We want to sell chip fabs a machine that lays a silicon carbonitride film on 300 mm wafers by plasma: a PECVD cluster tool, with several vacuum chambers that each treat one wafer at a time. Plan on 30 machines a year. Customers want 50 wafers an hour. Reckon four minutes of chamber time per wafer, cleaning included, with the wafer at 350 °C and a few millibar. When one chamber is opened for a wet clean the others must keep running, and one technician has to open it without a hoist, pulling no more than 200 N. Wafers may be touched on their backs only.

Wafers come in standard 25-slot pods, mostly by overhead transport, sometimes by hand, so hands need protecting. Transport can be 45 minutes late without starving the machine. Pods sit 900 mm above the floor at 505 mm pitch, on three pins: two 115 mm either side of centre and 80 mm toward the machine, one 120 mm toward the operator. The lowest wafer is 44 mm above that plane and the slots are 10 mm apart. The site allows 3.2 m width, 4.1 m depth and 2.8 m height, with a metre of service aisle around, and the floor takes 4.5 tonnes. It supplies 208 V three-phase, 6 bar air, cooling water, trimethylsilane, ammonia, helium, nitrogen, argon and NF3; pumps stand in the basement. The cleaning gas must never meet the film gases, and a leaking joint mustn't reach people or electrics.

We're a machining and sheet-metal shop that also fires technical ceramics. For 30 machines we won't make casting patterns or injection moulds. Our final bay holds one complete machine, so it has to be built and shipped in sections.

---

**What the brief comes down to**

Fifty wafers an hour at four minutes each need 3.3 chambers, so I take four. A 25-wafer pod lasts 30 minutes. Two ports leave one full pod waiting, which covers only 30 minutes of late transport; three ports cover 60. The main loads are air pressure on lids, gates and bellows, and the weight of a chamber lid in one person's hands.

**Layout**

1. **Four modules and two locks stand around a six-sided transfer chamber.** Four 810 mm towers in a row take 3.24 m, already too wide. Two pairs along a track would fit, but need a sliding robot axis in vacuum. Around a hexagon one robot serves every chamber from where it stands. Module centres lie 900 mm from the axis, 60° apart.

2. **The towers are narrow toward the middle.** At the tower's front, 605 mm out, the line midway between neighbours is 605 × tan 30° = 349 mm from the tower's centre line. A half width of 405 mm would collide there, so the lower cabinet has 305 mm and widens only at the back.

3. **There are two single-wafer locks.** One lock would have 72 s for its whole cycle; two have 144 s each. A lock holds about 8 litres. Venting at 6 slm to 100 mbar and 60 slm above that takes some 16 s. Each lock has a water-cooled pedestal for the returning wafer.

**Moving wafers**

4. **The air robot has three links and no track.** From its base to the wrist position for an outer port is √(505² + 343²) = 610 mm, within the 660 mm of its two 330 mm links. A track would add an axis in the clean air. The lift carries the wafer plane from 935 to 1,200 mm, around the pod's 944 to 1,184 mm. Suction holds the wafer: 0.6 bar on two 50 × 14 mm pads gives about 80 N.

5. **The vacuum robot is a frog-leg with both motors in its hub.** A jointed single arm needs belts or motors out in the vacuum. Here two coaxial direct drives turn 370 mm upper arms, and 360 mm forearms meet at toothed sectors that keep the blade straight. The sectors are hardened 17-4PH with a diamond-like coating, because they run dry. A 316L can that doesn't turn, 0.8 mm thick, keeps the windings in air without a rotating seal. Folded, the wafer's edge is 438 mm from the axis; the wall at that height is at 465 mm.

6. **Wafers change hands on pins by a 10 mm robot lift.** The wafer arrives 6 mm above the pins, and the blade finishes 4 mm below it.

**Keeping one chamber open while the rest run**

7. **Every opening has its own gate, which rises and is then pressed square to its seat.** A plain sliding gate would rub its seal and shed particles. With a module open, air pushes its gate off the seat with 350 × 63 mm × 0.1 N/mm² = 2.2 kN, taken to the seal's outer edge. Squeezing the seal takes an estimated 4.2 kN. The bought actuator presses with 7 kN. On the lock doors the housing is turned round, so that air pushes the gate shut. Gate and actuator come down together on a bottom flange, with the chambers left in place.

8. **Each module has its own contactor, interlock board and computer.** Its lid, door, water, vacuum and extraction switches drop that module alone. RF, heater and remote source total 12 kW, or 33 A at 208 V three-phase if evenly shared and before losses, behind a 65 A contactor.

**The process chamber**

9. **The heater rises 108 mm, and a cup-shaped inner chamber rises 70 mm.** With a fixed heater the plasma would see the wafer slit on one side. Raised, the cup's rim stands 17 mm above the slit, so the plasma no longer sees it. The heater's wafer seat can stop as near as 8 mm from the showerhead.

10. **Two bellows of the same diameter sit one above the other.** Air pushes the heater up with π/4 × 117² mm² × 0.1 N/mm² = 1.1 kN, against 1.44 kN from its ball screw. On the cup's arm the two bellows cancel, so a 480 N air cylinder will do.

11. **The heater is aluminium nitride, 330 mm across.** Aluminium loses most of its strength at this heat, and a metal plate couldn't hold a bare coil and an RF electrode inside it. The coil gives 208² / 14.4 = 3.0 kW. At 350 °C both faces radiate at most 1.5 kW. Helium in the 8 mm gap, rim and stem take up to 0.9 kW more.

12. **The showerhead has 2,791 holes, 5 mm apart,** one in the centre and the rest in 30 rings out to the wafer's edge. Each is a 1 mm orifice opening into a 2.5 mm outlet.

13. **Cleaning uses a remote plasma source.** Striking the NF3 plasma in the chamber would bombard the heater and showerhead with ions. NF3 and argon have their own manifold and line. One valve spool works both final valves, so they can't be open together. The gas sticks lie in a seam-welded, extracted box.

14. **The lid is hinged at the back with two 850 N gas springs.** At an estimated 110 kg it asks 320 N·m when shut. The springs give at least 2 × 850 N × 0.135 m = 230 N·m, and the bar is 0.56 m from the hinge: 160 N at most. A gas spring can fail and the open lid's bar can be knocked from the aisle, so before release the lid needs a catch that can hold it open alone.

**Air, hands and the view inside**

15. The filter unit blows 980 m³/h through a 1,135 × 535 mm opening, which is 0.45 m/s downward. A docking cylinder pushes with 480 N, enough to hurt a hand, so a light curtain between two side guards holds the ports while it is broken.

16. Air presses the transfer lid down with 42 kN. In venting, up to 40 mbar lifts it with 1.7 kN, at most 75 MPa in the M8 screws of its two clamps. Its 25 mm glass sees about 8 MPa and lies in PTFE, clear of metal.

**Making it**

- Chambers, locks, gate valve bodies and lids: 6061, a third of steel's weight and a good heat conductor, milled or turned from billet or plate. Inside corners take the cutter's radius, 11 mm in the valve pockets.
- Frames and skins: sawn tube and laser-cut, folded sheet, welded and powder coated. Most bends have an inside radius of one thickness.
- Ceramics: pressed and fired, then ground where they seat or seal.
- Bellows: edge-welded 316L; their flanges have 1 mm lips to weld to.
- Aligner housing: sintered nylon powder, which needs no mould.
- Bought: actuators, servo joints, valves, gas sticks, RF units, remote sources, filter unit, glass, bearings, seals and controls.

**Assembly**

1. Weld the stand and fit the transfer body. Fit the robot hub from below and its arms from above, then top, lid, gates and locks.
2. Weld each tower and slide its chamber onto the deck. Fit bellows, lifts, cup and heater, then hang the lid and fit gas panel, racks and doors.
3. Build the front end with guards, ports, robot and aligner.
4. Join each module to its gate valve with four M8 screws, dock the front end, fit filter and doors, leak test and teach the robots.

**Check against the brief**

- 50 wafers an hour: chamber time allows 60. Pump-down and robot time are to be tested; the vacuum robot has one blade, so a chamber stands empty during each exchange.
- Late transport: met. At most nine wafers are out at 72 s each, so a pod waits 11 minutes for its last and leaves 49 of the 60, against 45.
- Pod height, pitch, pins and slots: met, 900 mm, 505 mm, pins at (±115, 80) and (0, −120) mm, and a lift that spans all slots.
- Size: met, 2,886 × 3,708 × 2,505 mm of 3,200 × 4,100 × 2,800 mm, with doors and lids shut. An open lid's handle stands about 360 mm out into the aisle.
- Mass: met by estimate, 3,800 kg dry of 4,500 kg, on 24 feet, about 160 kg each on average.
- 350 °C: met on heater power; evenness and pressure control are to be tested.
- One chamber open, others running: not shown. The gate has only 0.6 kN to spare on an estimated seal force; measure that before release, and above 4.8 kN fit a stronger actuator.
- Lid pull: 160 N by estimate, but not shown, as a lid 7% heavier passes 200 N. Weigh it, match the springs to it, then test.
- Back contact only: to be tested. The pockets of heater and cooling pedestal leave 0.5 mm a side, so a badly placed wafer touches their rims. The lock pins are bare stainless steel, a possible source of metal traces. Before release the pockets must be sized to the robots' placing error and the lock pins made of alumina.
- Gases kept apart: met at the valves by the shared spool. Both gases pass through the same gas block, chamber and foreline, so the purge and pump-down between them are to be tested.
- Leaks: not fully met. The gas joints on the lid lie outside the extracted box, though their lines are open to the chamber's vacuum in use. The supply connectors under each module's base lie outside it too, with gas at 2 bar. These connectors still need an extracted enclosure before release. The lid's joints don't: with all four film-gas controllers at their full 5 slm, their 4.6 mm bore stays under 0.2 bar, so a leak draws air in, and the vacuum switch shuts off the hazardous gases if the vacuum fails. Water isn't shown to stay off the electrics: the generator's couplings share the plug box with its power plug, and need a drained partition.
- Hands: not shown. The curtain's distance from the docking pod has to be worked out from beam spacing and stopping time, then tested.
- Sections: met, but the transfer section has no castors and needs a lifting truck.

Two clearances are tight. With the robot lowered, its forearms pass 2 mm above the open gate, and the rotors run 0.2 mm inside their can. Both depend on careful levelling and turning. The lift's overrun can take 1 mm of the first, so the arms' sag has to be worked out too.

The model doesn't yet have the catch for the open lid, the extracted enclosure for the supply connectors, the partition for the generator's water or alumina lock pins.

design.py (build123d, millimetres) builds the pieces and their assembly, and ends with product, the parts list, where each made piece names the folder of its shop programs. Its other words: bodies: what moves as one, the first standing still; joins: how the copies of a body hold; joints: a tree, each at 0 in the pose drawn; stops: copies that meet at the end of a range; loops: pins that close a linkage; couples: gears, screws, belts and cables; followers: pushed along until they touch; springs: their two ends; cables: drawn only; order: each copy with the way it comes from, and how far; show: about six seconds of the product at work; yearly: how many are made in a year; spec: the ratings, loads, sizes and flows of such a product; drives: what moves each axis; tools: tool points with their payload. Part 1 of 11:

FILE: design.py
"""300 mm PECVD cluster tool: a front end with three load ports, two load locks, a transfer chamber and four process modules."""
import functools
import math
from collections import namedtuple

from build123d import *


# ---------------------------------------------------------------- Main sizes
# The origin lies on the floor under the transfer chamber. Vacuum parts have theirs in the wafer plane, panels on their outer face.
WAFER_Z, WAFER_D, WAFER_T = 1100, 300, 0.775
SLIT_W, SLIT_H = 336, 50  # slit 300
MODULE_ANGLES, LOCK_ANGLES = (0, 60, 120, 180), (240, 300)
MODULE_FACET, LOCK_FACET, VALVE_T = 480, 545, 110
CHAMBER_HALF_L, CHAMBER_HALF_W, LOCK_HALF = 310, 290, 195
CHAMBER_R = MODULE_FACET + VALVE_T + CHAMBER_HALF_L
LOCK_R = LOCK_FACET + VALVE_T + LOCK_HALF
FRONT_Y, BACK_Y, FRONT_HALF, FRONT_TOP, SKIRT_Z = -1785, -1000, 840, 2300, 30
PORT_PITCH, PORT_Z = 505, 900
SKIN_T, PANEL_T, TUBE_WALL, DOOR_GAP = 2.5, 1.5, 3, 3
BASE_Z = 105  # underside of the towers and of the stand
TIGHT, GLUE_GAP, SLIP = 0.03, 0.04, 0.04  # interference of press fits, play of bonded seats and of pilots
CLEAR = {3: 3.4, 4: 4.5, 5: 5.5, 6: 6.6, 8: 9, 10: 11, 12: 13.5}
FACE_SEAL, PUMP_NOSE = 14.29, 33  # threads 9/16-18 and M33 x 2
PITCH = {3: 0.5, 4: 0.7, 5: 0.8, 6: 1, 8: 1.25, 10: 1.5, 12: 1.75, 16: 2, 20: 2.5, 22: 1.5, FACE_SEAL: 1.411, PUMP_NOSE: 2}
HEAD = {3: 5.5, 4: 7, 5: 8.5, 6: 10, 8: 13, 10: 16, 12: 18}  # ISO 4762

STEEL, SHEET, ALUMINIUM, ALU_SHEET = "mild steel S235", "steel DC01", "aluminium 6061-T6", "aluminium 5052-H32"
STAINLESS, VACUUM_STEEL, ALUMINA = "stainless steel 304", "stainless steel 316L", "ceramic Al2O3"
WHITE, PORT_GREY, COVER_GREY, DARK = "#f0f0f0 paint", "#c9cbca paint", "#a9a9ab paint", "#4a4a4a paint"
BLACK, IVORY = "black plastic", "#efe9d8 plastic"

X, Y, Z, ORIGIN = Vector(1, 0, 0), Vector(0, 1, 0), Vector(0, 0, 1), Vector(0, 0, 0)
ADD, CUT = Mode.ADD, Mode.SUBTRACT
SIDES = (-1, 1)

# ---------------------------------------------------------------- Lists of pieces
PIECES = {}


def title(make):
    return make.__name__.removeprefix("make_").replace("_", " ").capitalize()


def made(material, finish, **more):
    def listed(make):
        PIECES[title(make)] = {"folder": make.__name__.removeprefix("make_"), "material": material, "finish": finish, **more}
        return functools.cache(make)
    return listed


def bought(name, material=None, finish=None, grams=None, **more):
    def listed(make):
        entry = {"bought": name, "material": material, "finish": finish, "grams": grams, **more}
        PIECES[title(make)] = {key: value for key, value in entry.items() if value is not None}
        return functools.cache(make)
    return listed


def threads(d, points, way, depth, male=False, pitch=None):
    return [{"male": male, "d": d, "pitch": pitch or PITCH[d], "from": list(Vector(p)), "to": list(Vector(p) + way * depth)} for p in points]


# ---------------------------------------------------------------- Features
def sin(angle):
    return math.sin(math.radians(angle))


def cos(angle):
    return math.cos(math.radians(angle))


def polar(r, angle, z=0):
    return Vector(r * cos(angle), r * sin(angle), z)


def ring_of(r, count, z=0, start=0, centre=ORIGIN):
    return [Vector(centre) + polar(r, start + 360 * k / count, z) for k in range(count)]


def row(count, pitch, middle=0):
    return [middle + (k - (count - 1) / 2) * pitch for k in range(count)]


def span(size, middle=0):
    return middle - size / 2, middle + size / 2


def raised(points, z):
    return [Vector(Vector(p).X, Vector(p).Y, z) for p in points]


def frame(origin, normal, along=None):
    """A place whose z is the normal; on an upright face y points up."""
    normal = Vector(normal)
    return Location(Plane(origin, along or (X if abs(normal.Z) > 0.99 else Z.cross(normal)), normal))


def block(xs, ys, zs, mode=ADD, at=(ORIGIN,)):
    middle = Pos(sum(xs) / 2, sum(ys) / 2, sum(zs) / 2)
    with Locations(*[(p if isinstance(p, Location) else Pos(p)) * middle for p in at]):
        Box(abs(xs[1] - xs[0]), abs(ys[1] - ys[0]), abs(zs[1] - zs[0]), mode=mode)


def rods(d, points, way, length, mode=ADD):
    with Locations(*[frame(p, way) for p in points]):
        Cylinder(d / 2, length, align=(Align.CENTER, Align.CENTER, Align.MIN), mode=mode)


def drill(d, points, way, depth):
    rods(d, points, way, depth, CUT)


def tap(listed):
    for thread in listed:
        run = Vector(thread["to"]) - Vector(thread["from"])
        drill(thread["d"], [thread["from"]], run.normalized(), run.length)


def outline(corners):
    """A face through (u, v) or (u, v, corner radius); a negative radius is a chamfer."""
    with BuildSketch(mode=Mode.PRIVATE) as sketch:
        Polygon(*[tuple(c)[:2] for c in corners], align=None)
        for radius in {c[2] for c in corners if isinstance(c, tuple) and len(c) > 2 and c[2]}:
            wanted = [Vector(c[:2]) for c in corners if isinstance(c, tuple) and c[2:] == (radius,)]
            (fillet if radius > 0 else chamfer)([v for v in sketch.vertices() if any((Vector(v) - w).length < 1e-4 for w in wanted)], abs(radius))
    return sketch.sketch.face()


def oblong(us, vs, radius=0):
    return [(us[0], vs[0], radius), (us[1], vs[0], radius), (us[1], vs[1], radius), (us[0], vs[1], radius)]


def prism(corners, depths, plane=Plane.XY, mode=ADD):
    extrude(plane.offset(depths[0]) * outline(corners), depths[1] - depths[0], dir=plane.z_dir, mode=mode)


def turned(corners, mode=ADD):
    revolve(Plane.XZ * outline(corners), Axis.Z, mode=mode)


def sleeve(inner, outer, zs, mode=ADD):
    turned(oblong((inner / 2, outer / 2), zs), mode)


def slots(size, points, depths, plane=Plane.XY, mode=CUT, radius=0):
    shape = outline(oblong(span(size[0]), span(size[1]), radius))
    extrude([plane.offset(depths[0]) * Pos(*p) * shape for p in points], depths[1] - depths[0], dir=plane.z_dir, mode=mode)


def link(length, d1, d2, zs, mode=ADD):
    """An arm from a round end at the origin to another on +x."""
    lean = math.degrees(math.acos((d1 - d2) / 2 / length))
    a, b = polar(d1 / 2, lean), polar(d2 / 2, lean) + X * length
    a2, b2 = Vector(a.X, -a.Y), Vector(b.X, -b.Y)
    rim = Wire([Edge.make_line(a2, b2), Edge.make_three_point_arc(b2, X * (length + d2 / 2), b), Edge.make_line(b, a), Edge.make_three_point_arc(a, X * -d1 / 2, a2)])
    extrude(Pos(Z=zs[0]) * Face(rim), zs[1] - zs[0], dir=Z, mode=mode)


def round_inside(part, radius):
    """Gives the upright inside corners the radius that a cutter leaves."""
    def inside(edge):
        p, (a, b) = edge.center(), [face for face in part.faces() if edge in face.edges()]
        across = a.normal_at(p) - b.normal_at(p)
        return across.length > 0.01 and part.part.is_inside(p + across.normalized() * 0.1)
    fillet([edge for edge in part.edges().filter_by(Axis.Z) if not edge.is_closed and sum(edge in face.edges() for face in part.faces()) == 2 and inside(edge)], radius)


def square_tube(size, wall, length, depth=None):
    prism(oblong(span(size), span(depth or size), 2 * wall), (0, length))
    prism(oblong(span(size - 2 * wall), span((depth or size) - 2 * wall), wall), (0, length), mode=CUT)


# Sheet: the outer face lies on z = 0 and the metal below it; the inside radius of a bend is one thickness.
def sheet(corners, t):
    prism(corners, (-t, 0))


def perforated(corners, t, size, points):
    hole = outline(oblong(span(size[0]), span(size[1]))).outer_wire()
    extrude(Face(outline(corners).outer_wire(), [Pos(*p) * hole for p in points]), t, dir=-Z, clean=False)


def window(corners, t=SKIN_T, plane=Plane.XY):
    prism(corners, (-t, 0), plane, CUT)


def fold(a, b, leg, t, angle=90, plane=Plane.XY):
    """A flange on the edge from a to b, with the sheet on its left. A positive angle folds it inward. Gives the flange's own plane."""
    a, b = plane.from_local_coords(a), plane.from_local_coords(b)
    edge, up, sign = (b - a).normalized(), plane.z_dir, math.copysign(1, angle)
    out = edge.cross(up)
    centre, radii = (a - up * 2 * t, (2 * t, t)) if angle > 0 else (a + up * t, (t, 2 * t))
    normal, ahead = (lambda turn: up * cos(turn) + out * sin(turn)), out * cos(angle) - up * sin(angle)
    outer, inner = ([centre + normal(angle * k / 2) * r * sign for k in range(3)] for r in radii)
    ends = [outer[2], outer[2] + ahead * leg, inner[2] + ahead * leg, inner[2]]
    rim = [Edge.make_three_point_arc(*outer), *map(Edge.make_line, ends, ends[1:]), Edge.make_three_point_arc(*inner[::-1]), Edge.make_line(inner[0], outer[0])]
    extrude(Face(Wire(rim)), (b - a).length, dir=edge)
    return Plane(outer[2], edge, normal(angle))


def tray(xs, ys, t, depth, sides="lrbt"):
    """A panel of these outside sizes, with flanges on its left, right, bottom or top edge."""
    x0, x1, y0, y1 = (v + way * 2 * t * (side in sides) for v, way, side in zip((*xs, *ys), (1, -1, 1, -1), "lrbt"))
    sheet(oblong((x0, x1), (y0, y1)), t)
    edges = {"b": ((x0, y0), (x1, y0)), "r": ((x1, y0), (x1, y1)), "t": ((x1, y1), (x0, y1)), "l": ((x0, y1), (x0, y0))}
    for side in sides:
        fold(*edges[side], depth - 2 * t, t)


def strip(path, t, radius=None):
    """The section of a strip bent along the path, with the metal on its left."""
    points, radius = [Vector(p[:2]) for p in path], radius or t
    ways = [(b - a).normalized() for a, b in zip(points, points[1:])]
    near, far = [], []
    for p, before, after in zip(points, [ways[0], *ways], [*ways, ways[-1]]):
        turn, mitre = before.cross(after).Z, Z.cross(before + after) / (1 + before.dot(after))
        near.append((p.X, p.Y, 0 if abs(turn) < 1e-9 else radius + t * (turn > 0)))
        far.append((p.X + mitre.X * t, p.Y + mitre.Y * t, 0 if abs(turn) < 1e-9 else radius + t * (turn < 0)))
    return near + far[::-1]


# ================================================================ Standard parts and bought units
def make_screw(d, length):
    with BuildPart() as part:
        turned([(0, -length), (0.38 * d, -length), (d / 2, 0.12 * d - length), (d / 2, 0), (HEAD[d] / 2, 0), (HEAD[d] / 2, 0.9 * d), (0.45 * HEAD[d], d), (0, d)])
        prism(ring_of(0.46 * d, 6), (0.45 * d, d), mode=CUT)
    return part.part


def plain_ring(inner, outer, height):
    with BuildPart() as part:
        sleeve(inner, outer, (0, height))
    return part.part


def plain_block(xs, ys, zs):
    with BuildPart() as part:
        block(xs, ys, zs)
    return part.part


def tube_piece(size, wall, length, depth=None):
    with BuildPart() as part:
        square_tube(size, wall, length, depth)
    return part.part


def tray_piece(xs, ys, t, depth, sides="lrbt"):
    with BuildPart() as part:
        tray(xs, ys, t, depth, sides)
    return part.part


def mirrored(shape, about=Plane.YZ):
    with BuildPart() as part:
        add(shape)
        mirror(about=about, mode=Mode.REPLACE)
    return part.part


GROOVE_DEEP, GROOVE_WIDE, BORE_GROOVE_WIDE, STRETCH = 0.77, 1.35, 1.25, 0.6  # the first three in cords; an O-ring is stretched over its groove's inner wall


def seal_groove(d, cord, z):
    sleeve(d - cord + STRETCH, d - cord + 2 * GROOVE_WIDE * cord, (z - GROOVE_DEEP * cord, z), CUT)


def under(z, cord):
    """The floor of a groove in an underside."""
    return z + GROOVE_DEEP * cord


def dovetail_groove(d, cord, z):
    """Keeps its ring when the lid opens."""
    inner, floor = (d - cord + STRETCH) / 2, z - GROOVE_DEEP * cord
    turned([(inner, floor), (d / 2 + 1.2 * cord, floor, 0.6), (d / 2 + 0.35 * cord, z), (inner, z)], CUT)


def in_groove(z, cord):
    return Pos(Z=z - GROOVE_DEEP * cord / 2)


def bore_groove(shaft, cord, z):
    """In a bore, for a ring that seals on a shaft which may slide."""
    sleeve(shaft, shaft + 2 * GROOVE_DEEP * cord, span(BORE_GROOVE_WIDE * cord, z), CUT)


def o_ring(d, cord):
    with BuildPart() as part:
        Torus(d / 2, cord / 2)
    return part.part


Track = namedtuple("Track", "w h r middle", defaults=(0,))  # the middle line of an O-ring in an oblong groove


def track(seal, out=0):
    return oblong(span(seal.w + 2 * out), span(seal.h + 2 * out, seal.middle), seal.r + out)


def track_walls(seal, cord):
    return track(seal, (GROOVE_WIDE - 0.5) * cord), track(seal, (STRETCH - cord) / 2)


def track_groove(seal, cord, face):
    outer, inner = (outline(wall).outer_wire() for wall in track_walls(seal, cord))
    extrude(face * Face(outer, [inner]), GROOVE_DEEP * cord, dir=-face.z_dir, mode=CUT)


def track_ring(seal, cord):
    path = outline(track(seal)).outer_wire()
    with BuildPart() as part:
        sweep(frame(path @ 0, path % 0) * Face(Wire.make_circle(cord / 2)), path)
    return part.part


def snap_barrel(d, t, depth):
    """The back of a round part that snaps into a hole d in a sheet t."""
    turned([(0, 0), (d / 2 - 0.1, 0), (d / 2 - 0.1, -t), (d / 2 + 0.4, -t), (d / 2 - 0.3, -t - 5), (d / 2 - 0.3, -depth), (0, -depth)])


def snap_box(size, t, depth, radius=0):
    """The same for a cut-out of that size."""
    slots((size[0] - 0.2, size[1] - 0.2), [(0, 0)], (-depth, 0), mode=ADD, radius=radius)
    prism([(s * (size[0] / 2 + reach), z) for s, reach, z in ((-1, 0.5, -t), (-1, -0.2, -t - 6), (1, -0.2, -t - 6), (1, 0.5, -t))], span(min(30, size[1] / 2)), Plane.XZ)


def bezel_piece(size, cut, t, depth, proud=3, radius=2):
    with BuildPart() as part:
        slots(size, [(0, 0)], (0, proud), mode=ADD, radius=radius)
        snap_box(cut, t, depth)
    return part.part


Bearing = namedtuple("Bearing", "bore outside width")
WRIST_ROLLERS, ELBOW_ROLLERS, B6805, DUPLEX = Bearing(15, 26, 5), Bearing(20, 36, 8), Bearing(25, 37, 7), Bearing(50, 80, 32)


def bearing_ring(size, outer):
    split = size.bore + 0.32 * (size.outside - size.bore)
    return plain_ring(split + 0.1, size.outside, size.width) if outer else plain_ring(size.bore, split, size.width)


def roller_ring(size, outer):
    # The rollers are a ridge on the inner ring, which runs in the outer ring's vee
    r, middle = (0.68 * size.bore + 0.32 * size.outside) / 2 + 0.05 * outer, size.width / 2
    back, vee = (size.outside if outer else size.bore) / 2, 0.3 * size.width
    with BuildPart() as part:
        turned([(back, 0), (r, 0), (r, middle - vee), (r + vee, middle), (r, middle + vee), (r, size.width), (back, size.width)])
    return part.part


def rollers_name(size):
    return f"crossed roller bearing {size.bore} x {size.outside} x {size.width}, preloaded, vacuum grease"


@bought(rollers_name(WRIST_ROLLERS), "stainless steel", "steel", 4)
def make_wrist_bearing_inner():
    return roller_ring(WRIST_ROLLERS, False)


@bought(rollers_name(WRIST_ROLLERS), "stainless steel", "steel", 9)
def make_wrist_bearing_outer():
    return roller_ring(WRIST_ROLLERS, True)


@bought(rollers_name(ELBOW_ROLLERS), "stainless steel", "steel", 12)
def make_elbow_bearing_inner():
    return roller_ring(ELBOW_ROLLERS, False)


@bought(rollers_name(ELBOW_ROLLERS), "stainless steel", "steel", 28)
def make_elbow_bearing_outer():
    return roller_ring(ELBOW_ROLLERS, True)


@bought("BEARING 6805")
def make_shaft_bearing_inner():
    return bearing_ring(B6805, False)


@bought("BEARING 6805")
def make_shaft_bearing_outer():
    return bearing_ring(B6805, True)


DUPLEX_NAME = "angular contact bearing pair 7010, 50 x 80 x 32, vacuum grease"


@bought(DUPLEX_NAME, "stainless steel", "steel", 200)
def make_hub_bearing_inner():
    return bearing_ring(DUPLEX, False)


@bought(DUPLEX_NAME, "stainless steel", "steel", 320)
def make_hub_bearing_outer():
    return bearing_ring(DUPLEX, True)


@bought("silicon wafer 300 x 0.775", "silicon", "#5a5f78 plastic", 128, prop=True)
def make_wafer():
    with BuildPart() as part:
        rods(WAFER_D, [ORIGIN], Z, WAFER_T)
        prism([(WAFER_D / 2 - 1, 0), (WAFER_D / 2 + 1, -2), (WAFER_D / 2 + 1, 2)], (0, WAFER_T), mode=CUT)
    return part.part


# Ball screw actuators: a U-rail with its slider on four rows of balls, a ball screw between an angular contact pair and a floating bearing,
# a coupling and a servo motor. The back lies on x = 0, the travel starts at z = 0, the motor hangs below.
AXIS_W, MOTOR_W, MOTOR_L, MOTOR_TORQUE, MOTOR_PLUG = 86, 60, 136, 1.27, Vector(69, 0, -148)
AXIS_SCREW_X, AXIS_FACE, AXIS_RAIL_H, AXIS_WALL, AXIS_END, AXIS_NECK, AXIS_SPARE, AXIS_SCREW_D = 30, 56, 44, 18, 12, 60, 5, 15
HEATER_STROKE, AXIS_STOP, OVERRUN = 108, 12, 1  # the vacuum pulls the heater up; a stop block just past its stroke keeps it off the showerhead
MOUNT_PITCH = 40  # of the M6 by which sliders and guided cylinders are fixed


class Actuator:
    def __init__(self, stroke, lead, screws, stops=()):
        """stops: the two places of the stroke at which the slider meets a stop block."""
        travel = f"{stops[1] - stops[0]} between stop blocks" if stops else stroke
        self.name = f"ball screw actuator {AXIS_W}, lead {lead}, stroke {travel}, AC servo 400 W 230 V with brake and encoder"
        self.force = round(0.9 * 2 * math.pi * MOTOR_TORQUE / lead * 1000, -1)
        self.slider = screws * MOUNT_PITCH
        self.stroke, self.lead, self.length = stroke, lead, stroke + self.slider + 2 * AXIS_SPARE
        self.stop_zs = [span(AXIS_STOP, AXIS_SPARE + self.slider / 2 + at + s * (self.slider + AXIS_STOP) / 2) for s, at in zip(SIDES, stops)]
        self.rail_holes = [Z * z for z in row(screws, (self.length - 60) / (screws - 1), self.length / 2)]
        self.slider_holes = [Vector(AXIS_FACE, 0, z) for z in row(screws, MOUNT_PITCH)]


AXIS, TALL_AXIS = Actuator(110, 5, 2, (-OVERRUN, HEATER_STROKE + OVERRUN)), Actuator(270, 10, 3)


def axis_rail(size):
    end = -AXIS_NECK - MOTOR_L
    with BuildPart() as part:
        block((0, AXIS_RAIL_H), span(AXIS_W), (0, size.length + AXIS_END))
        block((16, AXIS_RAIL_H), span(AXIS_W - 2 * AXIS_WALL), (0, size.length), CUT)
        for low, high in size.stop_zs:
            block((0, AXIS_RAIL_H), span(AXIS_W), (max(low, 0), high))
        block((0, 2 * AXIS_SCREW_X), span(MOTOR_W), (-AXIS_NECK, 0))
        block((12, 2 * AXIS_SCREW_X), span(40), (8 - AXIS_NECK, -20), CUT)
        prism(oblong(span(MOTOR_W, AXIS_SCREW_X), span(MOTOR_W), 5), (end + 30, -AXIS_NECK))  # motor and brake
        prism(oblong(span(MOTOR_W - 4, AXIS_SCREW_X), span(MOTOR_W - 4), 12), (end, end + 30))  # encoder
        block((AXIS_SCREW_X, MOTOR_PLUG.X), span(20), span(24, MOTOR_PLUG.Z))
        rods(AXIS_SCREW_D, [(AXIS_SCREW_X, 0, -AXIS_NECK)], Z, AXIS_NECK + size.length)  # the screw is one with its case
        rods(30, [(AXIS_SCREW_X, 0, 10 - AXIS_NECK)], Z, AXIS_NECK - 32)  # coupling
        drill(8, size.rail_holes, X, 14)
    return part.part


def axis_slider(size):
    with BuildPart() as part:
        block((16.1, AXIS_FACE), span(AXIS_W - 2 * AXIS_WALL - 0.1), span(size.slider))
        drill(AXIS_SCREW_D + 0.1, [(AXIS_SCREW_X, 0, -size.slider / 2)], Z, size.slider)
        drill(6, size.slider_holes, -X, 14)
    return part.part


@bought(AXIS.name, "steel", "grey steel", 5410, threads=threads(8, AXIS.rail_holes, X, 14))
def make_axis_rail():
    return axis_rail(AXIS)


@bought(AXIS.name, "bearing steel", "ground steel", 900, threads=threads(6, AXIS.slider_holes, -X, 14))
def make_axis_slider():
    return axis_slider(AXIS)


@bought(TALL_AXIS.name, "steel", "grey steel", 8330, threads=threads(8, TALL_AXIS.rail_holes, X, 14))
def make_tall_axis_rail():
    return axis_rail(TALL_AXIS)


@bought(TALL_AXIS.name, "bearing steel", "ground steel", 1350, threads=threads(6, TALL_AXIS.slider_holes, -X, 14))
def make_tall_axis_slider():
    return axis_slider(TALL_AXIS)


# Guided air cylinders, bore 32: a piston rod and two guide rods under one plate. The body's end lies on z = 0 and its side on x = 0.
GUIDE_W, GUIDE_T, GUIDE_DEAD, GUIDE_PLATE, GUIDE_RODS, GUIDE_HOLE_Z, GUIDE_FORCE = 110, 40, 50, 14, 38, -14, 480
LONG_STROKE, MIDDLE_STROKE, SHORT_STROKE = 70, 45, 25
GUIDE_HOLES = [Vector(GUIDE_T, y, GUIDE_HOLE_Z) for y in row(2, MOUNT_PITCH)]
GUIDE_PLATE_HOLES = [Vector(GUIDE_T / 2, y, GUIDE_PLATE) for y in row(2, MOUNT_PITCH)]
GUIDE_THREADS = threads(6, GUIDE_PLATE_HOLES, -Z, GUIDE_PLATE)


def guide_name(stroke):
    return f"guided air cylinder 32 x {stroke}, ball bushes, reed switches, 480 N at 6 bar"


def guide_body(stroke):
    with BuildPart() as part:
        prism(oblong((0, GUIDE_T), span(GUIDE_W), 3), (-stroke - GUIDE_DEAD, 0))
        drill(16.1, [(GUIDE_T / 2, y, 0) for y in row(3, GUIDE_RODS)], -Z, stroke + GUIDE_DEAD - 8)
        drill(CLEAR[6], GUIDE_HOLES, -X, GUIDE_T)
    return part.part


def guide_rods(stroke):
    with BuildPart() as part:
        prism(oblong((2, GUIDE_T - 2), span(GUIDE_W - 4), 3), (0, GUIDE_PLATE))
        rods(16, [(GUIDE_T / 2, y, 0) for y in row(3, GUIDE_RODS)], -Z, stroke + GUIDE_DEAD - 10)
        tap(GUIDE_THREADS)
    return part.part


@bought(guide_name(LONG_STROKE), "aluminium", "aluminium", 1500)
def make_long_cylinder_body():
    return guide_body(LONG_STROKE)


@bought(guide_name(LONG_STROKE), "steel", "chrome", 750, threads=GUIDE_THREADS)
def make_long_cylinder_rods():
    return guide_rods(LONG_STROKE)


@bought(guide_name(MIDDLE_STROKE), "aluminium", "aluminium", 1200)
def make_middle_cylinder_body():
    return guide_body(MIDDLE_STROKE)


@bought(guide_name(MIDDLE_STROKE), "steel", "chrome", 650, threads=GUIDE_THREADS)
def make_middle_cylinder_rods():
    return guide_rods(MIDDLE_STROKE)


@bought(guide_name(SHORT_STROKE), "aluminium", "aluminium", 1000)
def make_short_cylinder_body():
    return guide_body(SHORT_STROKE)


@bought(guide_name(SHORT_STROKE), "steel", "chrome", 550, threads=GUIDE_THREADS)
def make_short_cylinder_rods():
    return guide_rods(SHORT_STROKE)


# Slit valve with L-motion. The slit's middle is on the x axis, and the gate's pocket opens toward x = 0. The gate rises 3 clear of its upright seat and is then
# pressed square onto it, to the metal, so that the seal never slides. Squeezed 23%, the seal asks 4200 N at most, and 1 bar from behind the seat 2240 N, of the actuator's 7000 N:
# 142 MPa in each rod, and 6.5 kN on a screw of the actuator. Flats on two rods, two pilots and two dowels keep the gate parallel to its seat; nothing is set by hand.
# Gate and actuator come down together on a flange
VALVE_W, VALVE_UP, VALVE_DOWN, VALVE_CAP, VALVE_EAR, VALVE_CORD, VALVE_TOOL_R = 420, 150, 130, 35, 12, 3.5, 11
GATE_W, GATE_H, GATE_T, GATE_STROKE, GATE_LIFT = 360, 70, 24, 60, 3
SEAT_X, POCKET_YS, POCKET_ZS = 83, span(GATE_W + 4), (-96, 40)
GATE_BACK = SEAT_X - GATE_T
GATE_FACE, OPEN_FACE, SEAT_SIDE = Plane.YZ.offset(SEAT_X), Plane(frame(ORIGIN, -X)), Plane.YZ.offset(VALVE_T)
VALVE_POCKETS = [(oblong(POCKET_YS, POCKET_ZS, VALVE_TOOL_R), SEAT_X), (oblong(span(380), (62, 132), VALVE_TOOL_R), 90)]  # the gate's way, whose floor is the seat, and one that lightens the head
GATE_EXIT_XS, GATE_EXIT_TOP, VALVE_FLANGE_T, VALVE_FLANGE_SUNK = (27, SEAT_X + 2), POCKET_ZS[0] + VALVE_TOOL_R, 25, 9
GATE_EXIT, FLANGE_SEAL = oblong(GATE_EXIT_XS, span(GATE_W + 14), VALVE_TOOL_R), Track(68, 386, 16)
FLANGE_FACE, FLANGE_BOLTS = Plane((sum(GATE_EXIT_XS) / 2, 0, -VALVE_DOWN), X, Z), [Vector(x, y, -VALVE_DOWN) for x in (10, 101) for y in row(2, 296)]
DOWEL_D, DOWEL_L, DOWEL_DEEP, FLANGE_DOWELS = 6, 20, 13, [Vector(VALVE_T / 2, y, -VALVE_DOWN) for y in row(2, 406)]
VALVE_SLIT, VALVE_BOSS = oblong(span(SLIT_W), span(SLIT_H), 6.5), oblong((12, VALVE_T - 12), span(VALVE_W - 30), 8)
WALL_SLIT_W, WALL_SLIT_H = SLIT_W + 12, SLIT_H + 2  # in a chamber's wall, so that its round corners clear the valve's opening
SLIT = oblong(span(WALL_SLIT_W), span(WALL_SLIT_H), 12)
GATE_SEAL, POCKET_SEAL, SLIT_SEAL = Track(347, 60, 10), Track(376, 148, 16, sum(POCKET_ZS) / 2), Track(362, 66, 19)
VALVE_BOLT_Y, VALVE_BOLT_ZS, NOTCH_Y = 200, row(2, 90), 192
VALVE_BOLTS = [(s * VALVE_BOLT_Y, z) for s in SIDES for z in VALVE_BOLT_ZS]
VALVE_NOTCHES = [oblong(span(20, z), (VALVE_EAR, VALVE_T - VALVE_EAR), 3.5) for z in VALVE_BOLT_ZS]  # the screws' heads lie in these
GATE_DRIVE_AT, GATE_DRIVE_T, GATE_DRIVE_W, GATE_DRIVE_L, BONNET_L, GATE_FORCES = Vector(VALVE_T / 2, 0, -VALVE_DOWN - VALVE_FLANGE_T), 95, 220, 250, 100, (1500, 7000)
GATE_RODS, GATE_ROD_D, GATE_PILOT, GATE_DRIVE_EARS, GATE_DRIVE_SEAL = [Y * y for y in row(2, 140)], 40, (56, 12), (270, 16), Track(72, 212, 34)
GATE_DRIVE_BOLTS, GATE_DRIVE_TAP = [Vector(x, y) for x in row(2, 72) for y in row(2, 244)], 18
GATE_TAP, GATE_SCREW_X, CARRIAGE, CROSSHEAD_ZS = 18, GATE_BACK - 16, (68, 200, 60), (-BONNET_L - 45, -BONNET_L - 15)
GATE_DRIVE = "L-motion slit valve actuator, air 6 bar: rises 60 with 1500 N, then its cam presses 3 square to that with 7000 N; end lock, reed switches, two rods 40 in bellows"


def slit(start, depth, at=Location()):
    """The wafer's opening from a face inward along -x, and the four M8 of its valve."""
    prism(SLIT, (start - depth, start), Plane(at * Location(Plane.YZ)), CUT)
    drill(8, [(at * Pos(start, y, z)).position for y, z in VALVE_BOLTS], (at * Pos(-1, 0, 0)).position - at.position, 18)


@made(ALUMINIUM, "aluminium")
def make_valve_housing():
    with BuildPart() as part:
        block((0, VALVE_T), span(VALVE_W), (-VALVE_DOWN, VALVE_UP))
        prism(VALVE_BOSS, (VALVE_UP, VALVE_UP + VALVE_CAP))
        for corners, depth in VALVE_POCKETS:
            prism(corners, (0, depth), Plane.YZ, CUT)
        prism(VALVE_SLIT, (0, VALVE_T), Plane.YZ, CUT)
        track_groove(POCKET_SEAL, VALVE_CORD, OPEN_FACE)
        track_groove(SLIT_SEAL, VALVE_CORD, SEAT_SIDE)
        for notch in VALVE_NOTCHES:
            for s in SIDES:
                prism(notch, (s * NOTCH_Y, s * VALVE_W / 2), Plane.ZX, CUT)
        drill(CLEAR[8], [(0, y, z) for y, z in VALVE_BOLTS], X, VALVE_T)
        prism(GATE_EXIT, (-VALVE_DOWN, GATE_EXIT_TOP), mode=CUT)
        drill(8, FLANGE_BOLTS, Z, 20)
        drill(DOWEL_D, FLANGE_DOWELS, Z, DOWEL_DEEP)
    return part.part


@made(ALUMINIUM, "aluminium")
def make_valve_flange():
    with BuildPart() as part:
        block((0, VALVE_T), span(VALVE_W), (GATE_DRIVE_AT.Z, -VALVE_DOWN))
        track_groove(FLANGE_SEAL, VALVE_CORD, FLANGE_FACE)
        drill(GATE_PILOT[0], [GATE_DRIVE_AT + p for p in GATE_RODS], Z, VALVE_FLANGE_T)
        drill(8, [GATE_DRIVE_AT + p for p in GATE_DRIVE_BOLTS], Z, GATE_DRIVE_TAP)
        drill(DOWEL_D, FLANGE_DOWELS, -Z, DOWEL_DEEP)
        drill(CLEAR[8], FLANGE_BOLTS, -Z, VALVE_FLANGE_T)
        drill(14, raised(FLANGE_BOLTS, GATE_DRIVE_AT.Z), Z, VALVE_FLANGE_SUNK)
    return part.part


@bought("O-ring 275 x 3.5, laid in an oblong groove", "rubber FKM", "black rubber", 15)
def make_valve_flange_seal():
    return track_ring(FLANGE_SEAL, VALVE_CORD)


@bought("O-ring 157 x 3.5, laid in an oblong groove", "rubber FKM", "black rubber", 9)
def make_gate_drive_seal():
    return track_ring(GATE_DRIVE_SEAL, VALVE_CORD)


@bought("dowel pin ISO 2338 6 m6 x 20, stainless", "stainless steel", "stainless steel", 4.4)
def make_flange_dowel():
    with BuildPart() as part:
        turned([(0, 0), (DOWEL_D / 2, 0, -0.5), (DOWEL_D / 2, DOWEL_L, -0.5), (0, DOWEL_L)])
    return part.part


def vented_screw(d, length):
    """Bored through, so that its blind hole is pumped out."""
    with BuildPart() as part:
        add(make_screw(d, length))
        drill(d / 4, [Z * d], -Z, length + d)
    return part.part


@bought("vented cap screw M8 x 30, stainless, silver plated", "stainless steel", "stainless steel", 16, threads=threads(8, [ORIGIN], -Z, 30, True))
def make_gate_screw():
    return vented_screw(8, 30)


@made(ALUMINIUM, "aluminium")
def make_valve_gate():
    with BuildPart() as part:
        prism(oblong(span(GATE_W), span(GATE_H), 12), (GATE_BACK, SEAT_X), Plane.YZ)
        track_groove(GATE_SEAL, VALVE_CORD, GATE_FACE)
        drill(8, [p + X * GATE_BACK for p in GATE_RODS], X, GATE_TAP)
    return part.part


@bought("O-ring 250 x 3.5, laid in an oblong groove", "rubber FKM", "black rubber", 14)
def make_gate_seal():
    return track_ring(GATE_SEAL, VALVE_CORD)


@bought("O-ring 315 x 3.5, laid in an oblong groove", "rubber FKM", "black rubber", 18)
def make_pocket_seal():
    return track_ring(POCKET_SEAL, VALVE_CORD)


@bought("O-ring 255 x 3.5, laid in an oblong groove", "rubber FKM", "black rubber", 14)
def make_slit_seal():
    return track_ring(SLIT_SEAL, VALVE_CORD)


@bought(GATE_DRIVE, "aluminium", "aluminium", 6200)
def make_gate_drive_case():  # its pistons, cam and bellows are not drawn
    (pilot, high), (ears, ear_t) = GATE_PILOT, GATE_DRIVE_EARS
    with BuildPart() as part:
        prism(oblong(span(GATE_DRIVE_T), span(GATE_DRIVE_W), 12), (-GATE_DRIVE_L, 0))
        prism(oblong(span(GATE_DRIVE_T), span(ears), 6), (-ear_t, 0))
        rods(pilot - SLIP, GATE_RODS, Z, high)
        track_groove(GATE_DRIVE_SEAL, VALVE_CORD, Plane.XY)
        drill(CLEAR[8], GATE_DRIVE_BOLTS, -Z, ear_t)
        drill(GATE_ROD_D + 2 * GATE_LIFT + 2, raised(GATE_RODS, high), -Z, high + BONNET_L)
        block(span(CARRIAGE[0] + 0.1), span(CARRIAGE[1] + 0.1), (-BONNET_L - CARRIAGE[2] - GATE_STROKE, -BONNET_L), CUT)
    return part.part


@bought(GATE_DRIVE, "steel", "steel", 1400)
def make_gate_drive_carriage():
    r, (low, top) = GATE_ROD_D / 2, CROSSHEAD_ZS
    with BuildPart() as part:
        block(span(CARRIAGE[0]), span(CARRIAGE[1]), (-BONNET_L - CARRIAGE[2], -BONNET_L))
        block((-r - GATE_LIFT, r + 1), span(2 * (GATE_RODS[1].Y + r) + 0.1), (low - 0.05, top + 0.05), CUT)
        drill(GATE_ROD_D + 2 * GATE_LIFT + 2, raised(GATE_RODS, top), Z, -BONNET_L - top)
    return part.part


@bought(GATE_DRIVE, "stainless steel", "stainless steel", 5600)
def make_gate_drive_rods():  # the gate stands on their shoulders and lies on their flats
    r, middle, heads = GATE_ROD_D / 2, -GATE_DRIVE_AT.Z, [p + X * GATE_SCREW_X - GATE_DRIVE_AT for p in GATE_RODS]
    with BuildPart() as part:
        block(span(GATE_ROD_D), span(2 * (GATE_RODS[1].Y + r)), CROSSHEAD_ZS)
        rods(GATE_ROD_D - 0.1, raised(GATE_RODS, CROSSHEAD_ZS[1]), Z, middle + r - CROSSHEAD_ZS[1])
        block((GATE_BACK - GATE_DRIVE_AT.X, r), span(GATE_W), span(GATE_H, middle), CUT)
        drill(CLEAR[8], heads, X, GATE_ROD_D)
        drill(14, heads, -X, r)
    return part.part


# Feet and castors stand on z = 0.
FOOT_STUD = 170


@bought("levelling foot M20 x 140, steel base 95, 2000 kg", "zinc steel", "#6f7884 paint", 850, threads=threads(20, [(0, 0, 40)], Z, FOOT_STUD - 40, True))
def make_levelling_foot():
    with BuildPart() as part:
        turned([(0, 0), (47.5, 0), (47.5, 8), (20, 18), (14, 26), (10, 26), (10, FOOT_STUD), (0, FOOT_STUD)])
        prism(ring_of(17.3, 6), (26, 40))
    return part.part


CASTOR, CASTOR_WHEEL, CASTOR_TRAIL, CASTOR_TOP, CASTOR_STEM, CASTOR_LIFT = "swivel castor 65 x 36 on a jacking stem M16 with lock nut, 400 kg", 65, 16, 88, 110, 2
CASTOR_AXLE = frame((CASTOR_TRAIL, 0, CASTOR_WHEEL / 2), Y)
LONG_CASTOR, LONG_STEM = "swivel castor 65 x 36 on a long jacking stem M16 with lock nut, 400 kg", 140


def castor_fork(stem, seat):
    """Its lock nut bears under the bracket, at the height seat."""
    with BuildPart() as part:
        prism(ring_of(13.8, 6), (seat - CASTOR_LIFT - 13, seat - CASTOR_LIFT))
        prism([(-28, 76), (-28, 60), (CASTOR_TRAIL - 12, 20, 8), (CASTOR_TRAIL + 14, 20, 8), (32, 76)], span(48), Plane.XZ)
        block((-40, 60), span(37), (0, 69), CUT)
        prism(oblong(span(72), span(72), 6), (76, CASTOR_TOP))
        rods(16, [(0, 0, CASTOR_TOP)], Z, stem)
        rods(12, [(CASTOR_TRAIL, -24, CASTOR_WHEEL / 2)], Y, 48)
    return part.part


def castor_wheel(bore):
    with BuildPart() as part:
        turned([(bore / 2, -18), (CASTOR_WHEEL / 2, -18, 4), (CASTOR_WHEEL / 2, 18, 4), (bore / 2, 18)])
    return part.part


@bought(CASTOR, "zinc steel", "#66717f paint", 1030, threads=threads(16, [(0, 0, CASTOR_TOP)], Z, CASTOR_STEM, True))
def make_castor():  # fork and wheel as one
    with BuildPart() as part:
        add([castor_fork(CASTOR_STEM, BASE_Z), CASTOR_AXLE * castor_wheel(10)])
    return part.part


# Door furniture. The hinge's pin runs along y over the door's gap; dogs between its knuckles stop it shut and open.
HINGE, HINGE_L, HINGE_LEAF, HINGE_T, HINGE_Z, HINGE_D, DOOR_OPEN = "weld-on stop hinge 60 x 72, 100 degrees", 72, 30, 4, 7, 13, 100


def hinge_leaf(length, moving, leaf=HINGE_LEAF, swing=DOOR_OPEN):
    """Each leaf has half of the knuckle; the fixed one carries the pin."""
    way, dog = (1 if moving else -1), (360 - swing) / 2
    with BuildPart() as part:
        block((way * (HINGE_D / 2 + 0.5), way * leaf), span(length), (0, HINGE_T))
        block((way * 2, way * leaf), (way * 3, way * length / 2), (0, HINGE_T))
        rods(HINGE_D, [(0, way * 3, HINGE_Z)], Y * way, length / 2 - 3)
        fan = [(0, HINGE_Z), *[(4 * HINGE_D * cos(a), HINGE_Z + 4 * HINGE_D * sin(a)) for a in (way * dog * k / 3 for k in range(4))]]
        add(Solid.extrude(Plane.XZ.offset(-3) * outline(fan), -Y * 6) & Solid.make_cylinder(HINGE_D / 2, 6, Plane((0, -3, HINGE_Z), z_dir=Y)))
        rods(6 + 0.1 * moving, [(0, -length / 2, HINGE_Z)], Y, length, CUT if moving else ADD)
        if leaf == HINGE_LEAF:
            drill(6, [(way * 19, y, 0) for y in row(2, length - 26)], Z, HINGE_T)  # plug-welded through these
    return part.part


@bought(HINGE, "steel", "#b4b4b8 paint", 90)
def make_hinge_fixed_leaf():
    return hinge_leaf(HINGE_L, False)


@bought(HINGE, "steel", "#b4b4b8 paint", 80)
def make_hinge_door_leaf():
    return hinge_leaf(HINGE_L, True)


PULL_SIZE, PULL_CUT, PULL_DEEP = (48, 120), (38, 110), 16


def pocket_pull():
    with BuildPart() as part:
        slots(PULL_SIZE, [(0, 0)], (0, 2), mode=ADD, radius=3)
        snap_box(PULL_CUT, PANEL_T, PULL_DEEP)
        slots((PULL_CUT[0] - 3.4, PULL_CUT[1] - 3.4), [(0, 0)], (1.6 - PULL_DEEP, 2))
    return part.part


@bought("snap-in pocket pull 120 x 48, black", "abs", BLACK, 30)
def make_pocket_pull():
    return pocket_pull()


@bought("snap-in pocket pull 120 x 48, grey", "abs", "#6c6c6c plastic", 30)
def make_roof_pull():
    return pocket_pull()


LOCK, LOCK_HOLE, LOCK_DEEP, LOCK_EDGE, CAM_LAP = "snap-in quarter-turn lock 19, cranked cam 42", 19, 12, 28, 14


@bought(LOCK, "pa6", "dark grey plastic", 12)
def make_lock_housing():
    with BuildPart() as part:
        turned([(0, 0), (12, 0), (11, 4), (0, 4)])
        snap_barrel(LOCK_HOLE, PANEL_T, LOCK_DEEP)
        drill(8.1, [Z * 4], -Z, LOCK_DEEP + 4)
    return part.part


def lock_cam(edge):
    with BuildPart() as part:
        rods(8, [(0, 0, -LOCK_DEEP - 0.1)], Z, LOCK_DEEP + 4)
        prism(strip([(-8, -LOCK_DEEP - 3.1), (18, -LOCK_DEEP - 3.1), (26, -SKIN_T - 3), (edge + CAM_LAP, -SKIN_T - 3)], 3, 2), span(14), Plane.XZ)
        block(span(1.5), span(6), (1, 4), CUT)
    return part.part


@bought(LOCK, "zinc", "chrome", 25)
def make_lock_cam():
    return lock_cam(LOCK_EDGE)


def panel_screw(head):
    with BuildPart() as part:
        turned([(0, -10), (2.5, -10), (2.5, 0), (head / 2, 0), (head / 2 - 1, 4), (0, 4)])
        block(span(1.5), span(10), (2, 4), CUT)
    return part.part


@bought("captive panel screw M5, head 24", "zinc steel", "dark grey plastic", 14, threads=threads(5, [ORIGIN], -Z, 10, True))
def make_panel_screw():
    return panel_screw(24)


# A door has its hinge line on x = 0 and its middle on y = 0. Its size is that of its opening.
Door = namedtuple("Door", "w h hinges lock cam pull edge swing actuator", defaults=(0, None, LOCK_EDGE, DOOR_OPEN, None))
DOOR_DEPTH, DOOR_HOOK = 15, 10
ACTUATOR_D, ACTUATOR_L, ACTUATOR_IN, SWITCH_OUT = 20, 24, 17, 13  # a door's actuator and its switch lie that far to either side of the opening's edge


def door_leaf(door):
    tray((DOOR_GAP / 2, door.w - 1.5 * DOOR_GAP), span(door.h - 2 * DOOR_GAP), PANEL_T, DOOR_DEPTH, {0: "lbt", 90: "lrb", -90: "lrt"}[door.cam])
    drill(LOCK_HOLE, [door.lock], -Z, PANEL_T)
    if door.pull:
        slots(PULL_CUT, [door.pull], (-PANEL_T, 0))


def door_piece(door):
    with BuildPart() as part:
        door_leaf(door)
    return part.part


def door_opening(door, place):
    window(oblong((-DOOR_GAP / 2, door.w - DOOR_GAP / 2), span(door.h), 2), plane=Plane(place))


# ================================================================ Transfer section
TM_BOTTOM, TM_FLOOR, TM_RIM, TM_TOP, TM_BORE, TM_MOUTH = -110, -80, 105, 135, 890, 700  # from the wafer plane
TM_LID_D, TM_LID_T, TM_GLASS_D, TM_GLASS_T, TM_VIEW_D, TM_RING_D, TM_RING_T = 780, 40, 410, 25, 360, 480, 14
TM_SEAL, TM_LID_SEAL, TM_GLASS_SEAL, LID_CORD, SMALL_CORD = 915, 730, 385, 7, 3.5
# The glass (410 +-1, 25 +-0.5) touches no metal: it lies in a PTFE cushion, and the ring, screwed down on the lid, presses it through a sponge gasket, squeezed 20 to 40%.
GLASS_PLAY, CUSHION_BORE, CUSHION_T, CUSHION_WALL, CUSHION_H, GASKET_BORE, GLASS_GASKET_T, GLASS_ROOM = 1, 399, 1, 2.5, 16, 368, 5, 3.5
GLASS_Z, CUSHION_D = TM_LID_T - GLASS_ROOM - TM_GLASS_T, TM_GLASS_D + 2 * (GLASS_PLAY + CUSHION_WALL)
FACETS = [(a, MODULE_FACET) for a in MODULE_ANGLES] + [(a, LOCK_FACET) for a in LOCK_ANGLES]
TM_CORNERS = [(polar(r, b - 90) - polar(s, a - 90)) / sin(b - a) for (a, r), (b, s) in zip(FACETS, FACETS[1:] + FACETS[:1])]
TM_TOP_BOLTS = [c * (1 - 45 / c.length) for c in TM_CORNERS[1::2]]  # they locate the top, and the air presses it down
TM_RING_BOLTS, LID_CLAMP_ANGLES, LID_CLAMP_R, LID_SWITCH_ANGLE = ring_of(219, 12), (-41, 139), 410, -32
STAND_X, STAND_TUBE, STAND_BEAM_H, STAND_POST_YS, STAND_YS, STAND_CAP = 405, 60, 100, (-345, 220), (-930, 250), 12
STAND_TOP = WAFER_Z + TM_BOTTOM
STAND_BOLTS = [Vector(s * (STAND_X - 48), y) for s in SIDES for y in STAND_POST_YS]
TM_PUMP_AT, TM_GAUGE_AT, TM_VENT_AT, TM_SHAFT_HOLE = Vector(-230, -190, TM_BOTTOM), Vector(-230, 120, TM_BOTTOM), Vector(230, -190, TM_BOTTOM), 74
TM_SLIT_END, LOCK_SLIT_END = 380, 40  # how near the axis the slits reach
TM_RELIEF, TM_OUTLINE = 930, [(c.X, c.Y, 10) for c in TM_CORNERS]  # the forearms pass in the relief at full reach
TM_TOP_EYES, TM_LID_EYES = ring_of(430, 3, TM_TOP, 90), ring_of(320, 3, TM_LID_T, 90)  # for eye bolts
TM_RELIEF_VALVE_AT, TM_ACTUATOR_AT = Vector(120, -250, TM_BOTTOM), polar(375, LID_SWITCH_ANGLE, TM_LID_T - ACTUATOR_L)
# A bellows is drawn as the ring that its welded plies fill
LIP_T, LIP_H = 1, 2  # the lip to which the rim of a bellows' end ring is welded by micro-plasma, as its folds are
BELLOWS_IN, BELLOWS_OUT, BELLOWS_FLANGE_D, BELLOWS_FLANGE_T, BELLOWS_BOLTS = 102, 132, 170, 12, ring_of(76, 3, start=60)
LIFT_PLATE_X, LIFT_PLATE_T = 136, 25
LIFT_JACKS = [Vector(-24, 0), Vector(66, -10), Vector(66, 125)]  # from the lift plate's face


def weld_lip(d, z):
    sleeve(d - 2 * LIP_T, d, (z - LIP_H, z))


def vacuum_ports(pump, gauge, floor):
    """The tapped ports of pump valve and gauge in the underside of a floor."""
    drill(25, [pump], Z, floor)
    drill(PUMP_NOSE, [pump], Z, 20)
    gauge_port(gauge, Z, floor)


def gauge_port(at, way, wall):
    drill(6, [at], way, wall)
    drill(FACE_SEAL, [at], way, 15)


def lift_seat(z):
    """Tapped holes in a chamber's underside for its bellows flange and lift plate."""
    drill(6, raised(BELLOWS_BOLTS, z), Z, 16)
    drill(10, [p + Vector(LIFT_PLATE_X, 0, z) for p in LIFT_JACKS], Z, 23)


@made(ALUMINIUM, "aluminium")
def make_transfer_body():
    with BuildPart() as part:
        prism(TM_OUTLINE, (TM_BOTTOM, TM_RIM))
        turned([(0, TM_FLOOR), (TM_BORE / 2, TM_FLOOR, 5), (TM_BORE / 2, TM_RIM), (0, TM_RIM)], CUT)
        for angle, reach in FACETS:
            slit(reach, reach - TM_SLIT_END, Rot(Z=angle))
        drill(TM_RELIEF, [Z * -WALL_SLIT_H / 2], Z, WALL_SLIT_H)
        seal_groove(TM_SEAL, LID_CORD, TM_RIM)
        drill(10, raised(TM_TOP_BOLTS, TM_RIM), -Z, 28)
        drill(10, raised(STAND_BOLTS, TM_BOTTOM), Z, 24)
        drill(TM_SHAFT_HOLE, [Z * TM_BOTTOM], Z, TM_FLOOR - TM_BOTTOM)
        lift_seat(TM_BOTTOM)
        vacuum_ports(TM_PUMP_AT, TM_GAUGE_AT, TM_FLOOR - TM_BOTTOM)
        for at in (TM_VENT_AT, TM_RELIEF_VALVE_AT):
            gauge_port(at, Z, TM_FLOOR - TM_BOTTOM)
    return part.part


@made(ALUMINIUM, "aluminium")
def make_transfer_top():
    with BuildPart() as part:
        prism(TM_OUTLINE, (TM_RIM, TM_TOP))
        drill(TM_MOUTH, [Z * TM_TOP], -Z, TM_TOP - TM_RIM)
        seal_groove(TM_LID_SEAL, LID_CORD, TM_TOP)
        drill(CLEAR[10], raised(TM_TOP_BOLTS, TM_TOP), -Z, TM_TOP - TM_RIM)
        drill(18, raised(TM_TOP_BOLTS, TM_TOP), -Z, 11)
        drill(8, [polar(LID_CLAMP_R, a, TM_TOP) for a in (*LID_CLAMP_ANGLES, LID_SWITCH_ANGLE)], -Z, 20)
        drill(10, TM_TOP_EYES, -Z, 20)
    return part.part


@made(ALUMINIUM, "#9b9b9b paint")
def make_transfer_lid():
    seat, pocket = GLASS_Z - CUSHION_T, CUSHION_D / 2 + 0.3
    with BuildPart() as part:
        turned([(TM_VIEW_D / 2, 0), (TM_LID_D / 2, 0), (TM_LID_D / 2, TM_LID_T, 3), (pocket, TM_LID_T), (pocket, seat), (TM_VIEW_D / 2, seat)])
        seal_groove(TM_GLASS_SEAL, LID_CORD, GLASS_Z)
        drill(6, raised(TM_RING_BOLTS, TM_LID_T), -Z, 16)
        drill(8, TM_LID_EYES, -Z, 20)
        drill(ACTUATOR_D + 0.5, [TM_ACTUATOR_AT], Z, ACTUATOR_L)
    return part.part


@bought("toughened sight glass 410 x 25, grey", "glass", "#606060 clear", 8250)
def make_transfer_window():
    with BuildPart() as part:
        rods(TM_GLASS_D, [ORIGIN], Z, TM_GLASS_T)
    return part.part


@made("PTFE", "white plastic")
def make_window_cushion():
    wall = CUSHION_D / 2 - CUSHION_WALL
    with BuildPart() as part:
        turned([(CUSHION_BORE / 2, -CUSHION_T), (CUSHION_D / 2, -CUSHION_T), (CUSHION_D / 2, CUSHION_H), (wall, CUSHION_H), (wall, 0), (CUSHION_BORE / 2, 0)])
    return part.part

@made("foam", "black rubber")
def make_window_gasket():  # silicone sponge with an adhesive back; stuck on the glass, its rim centres it in the pocket
    return plain_ring(GASKET_BORE, CUSHION_D, GLASS_GASKET_T)


@made(ALUMINIUM, "black anodised")
def make_window_ring():
    with BuildPart() as part:
        turned([(TM_VIEW_D / 2, 0), (TM_RING_D / 2, 0), (TM_RING_D / 2, TM_RING_T, 3), (TM_VIEW_D / 2 + 10, TM_RING_T), (TM_VIEW_D / 2, 4)])
        drill(CLEAR[6], TM_RING_BOLTS, Z, TM_RING_T)
        drill(11, raised(TM_RING_BOLTS, TM_RING_T), -Z, 6)
    return part.part


@made(ALUMINIUM, "black anodised")
def make_lid_clamp():
    heel = TM_LID_D / 2 - LID_CLAMP_R + 1
    with BuildPart() as part:
        prism([(heel, 0), (16, 0), (16, TM_LID_T + 10), (heel - 16, TM_LID_T + 10), (heel - 16, TM_LID_T), (heel, TM_LID_T)], span(44), Plane.XZ)
        drill(CLEAR[8], [ORIGIN], Z, TM_LID_T + 10)
        drill(14, [Z * (TM_LID_T + 10)], -Z, 10)
    return part.part


@bought("coded lid switch 24 V, 2 NC, stud M8", "pa6", BLACK, 70, threads=threads(8, [ORIGIN], -Z, 12, True))
def make_lid_switch():
    with BuildPart() as part:
        rods(34, [ORIGIN], Z, 42)
        rods(8, [ORIGIN], -Z, 12)
    return part.part


@bought("ORING 908x7", "rubber FKM", "black rubber")
def make_transfer_top_seal():
    return o_ring(TM_SEAL, LID_CORD)


@bought("ORING 723x7", "rubber FKM", "black rubber")
def make_transfer_lid_seal():
    return o_ring(TM_LID_SEAL, LID_CORD)


@bought("ORING 378x7", "rubber FKM", "black rubber")
def make_window_seal():
    return o_ring(TM_GLASS_SEAL, LID_CORD)


DOOR_SWITCH_H = 36


@bought("coded door switch 24 V, 2 NC, stud M5", "pa6", "#c02020 plastic", 30, threads=threads(5, [ORIGIN], -Z, 4, True))
def make_door_switch():
    with BuildPart() as part:
        turned([(0, -4), (2.5, -4), (2.5, 0), (10, 0), (10, DOOR_SWITCH_H, 2), (0, DOOR_SWITCH_H)])
    return part.part


@bought("coded actuator 20 x 24 for door and lid switches, range 12, bonded", "abs", "#8c8c8c plastic", 12)
def make_switch_actuator():
    with BuildPart() as part:
        turned([(0, 0), (ACTUATOR_D / 2, 0), (ACTUATOR_D / 2, ACTUATOR_L, -0.5), (0, ACTUATOR_L)])
    return part.part


# Stand
STAND_L, STAND_POST_L = STAND_YS[1] - STAND_YS[0], STAND_TOP - STAND_CAP - BASE_Z - STAND_BEAM_H
STAND_FOOT_YS, STAND_PAD, STAND_WALL, STAND_CROSS_H = (-860, 170), 20, 4, 80
STAND_BOX = ((STAND_X + STAND_TUBE / 2, 545), (-900, -545), (BASE_Z + 5, 675))
STAND_PANEL_Z, STAND_SCREEN_Z, AIR_SWITCH_Z = 400, 830, 895
KICK_SCREW_ZS, KICK_HOLE = (225, 365), (-80, 265)
KICK_SCREWS = [Vector(y, z) for y in row(2, STAND_POST_YS[1] - STAND_POST_YS[0]) for z in KICK_SCREW_ZS]


@made(STEEL, WHITE)
def make_stand_beam():
    with BuildPart() as part:
        square_tube(STAND_TUBE, STAND_WALL, STAND_L, STAND_BEAM_H)
        drill(24, [(0, STAND_BEAM_H / 2, y - STAND_YS[0]) for y in STAND_FOOT_YS], -Y, STAND_WALL)
    return part.part


@made(STEEL, WHITE)
def make_stand_cross_beam():
    return tube_piece(STAND_TUBE, STAND_WALL, 2 * STAND_X - STAND_TUBE, STAND_CROSS_H)


@made(STEEL, WHITE)
def make_stand_post():
    with BuildPart() as part:
        square_tube(STAND_TUBE, STAND_WALL, STAND_POST_L)
        drill(5, [(STAND_TUBE / 2, 0, z - BASE_Z - STAND_BEAM_H) for z in (*KICK_SCREW_ZS, AIR_SWITCH_Z)], -X, STAND_WALL)
    return part.part


@made(STEEL, WHITE)
def make_stand_cap():  # ties two posts and carries the chamber
    pitch, reach = STAND_POST_YS[1] - STAND_POST_YS[0], STAND_BOLTS[-1].X - STAND_X
    with BuildPart() as part:
        prism(oblong((reach - 17, STAND_TUBE / 2), span(pitch + STAND_TUBE), 4), (0, STAND_CAP))
        drill(CLEAR[10], [(reach, y, 0) for y in row(2, pitch)], Z, STAND_CAP)
    return part.part
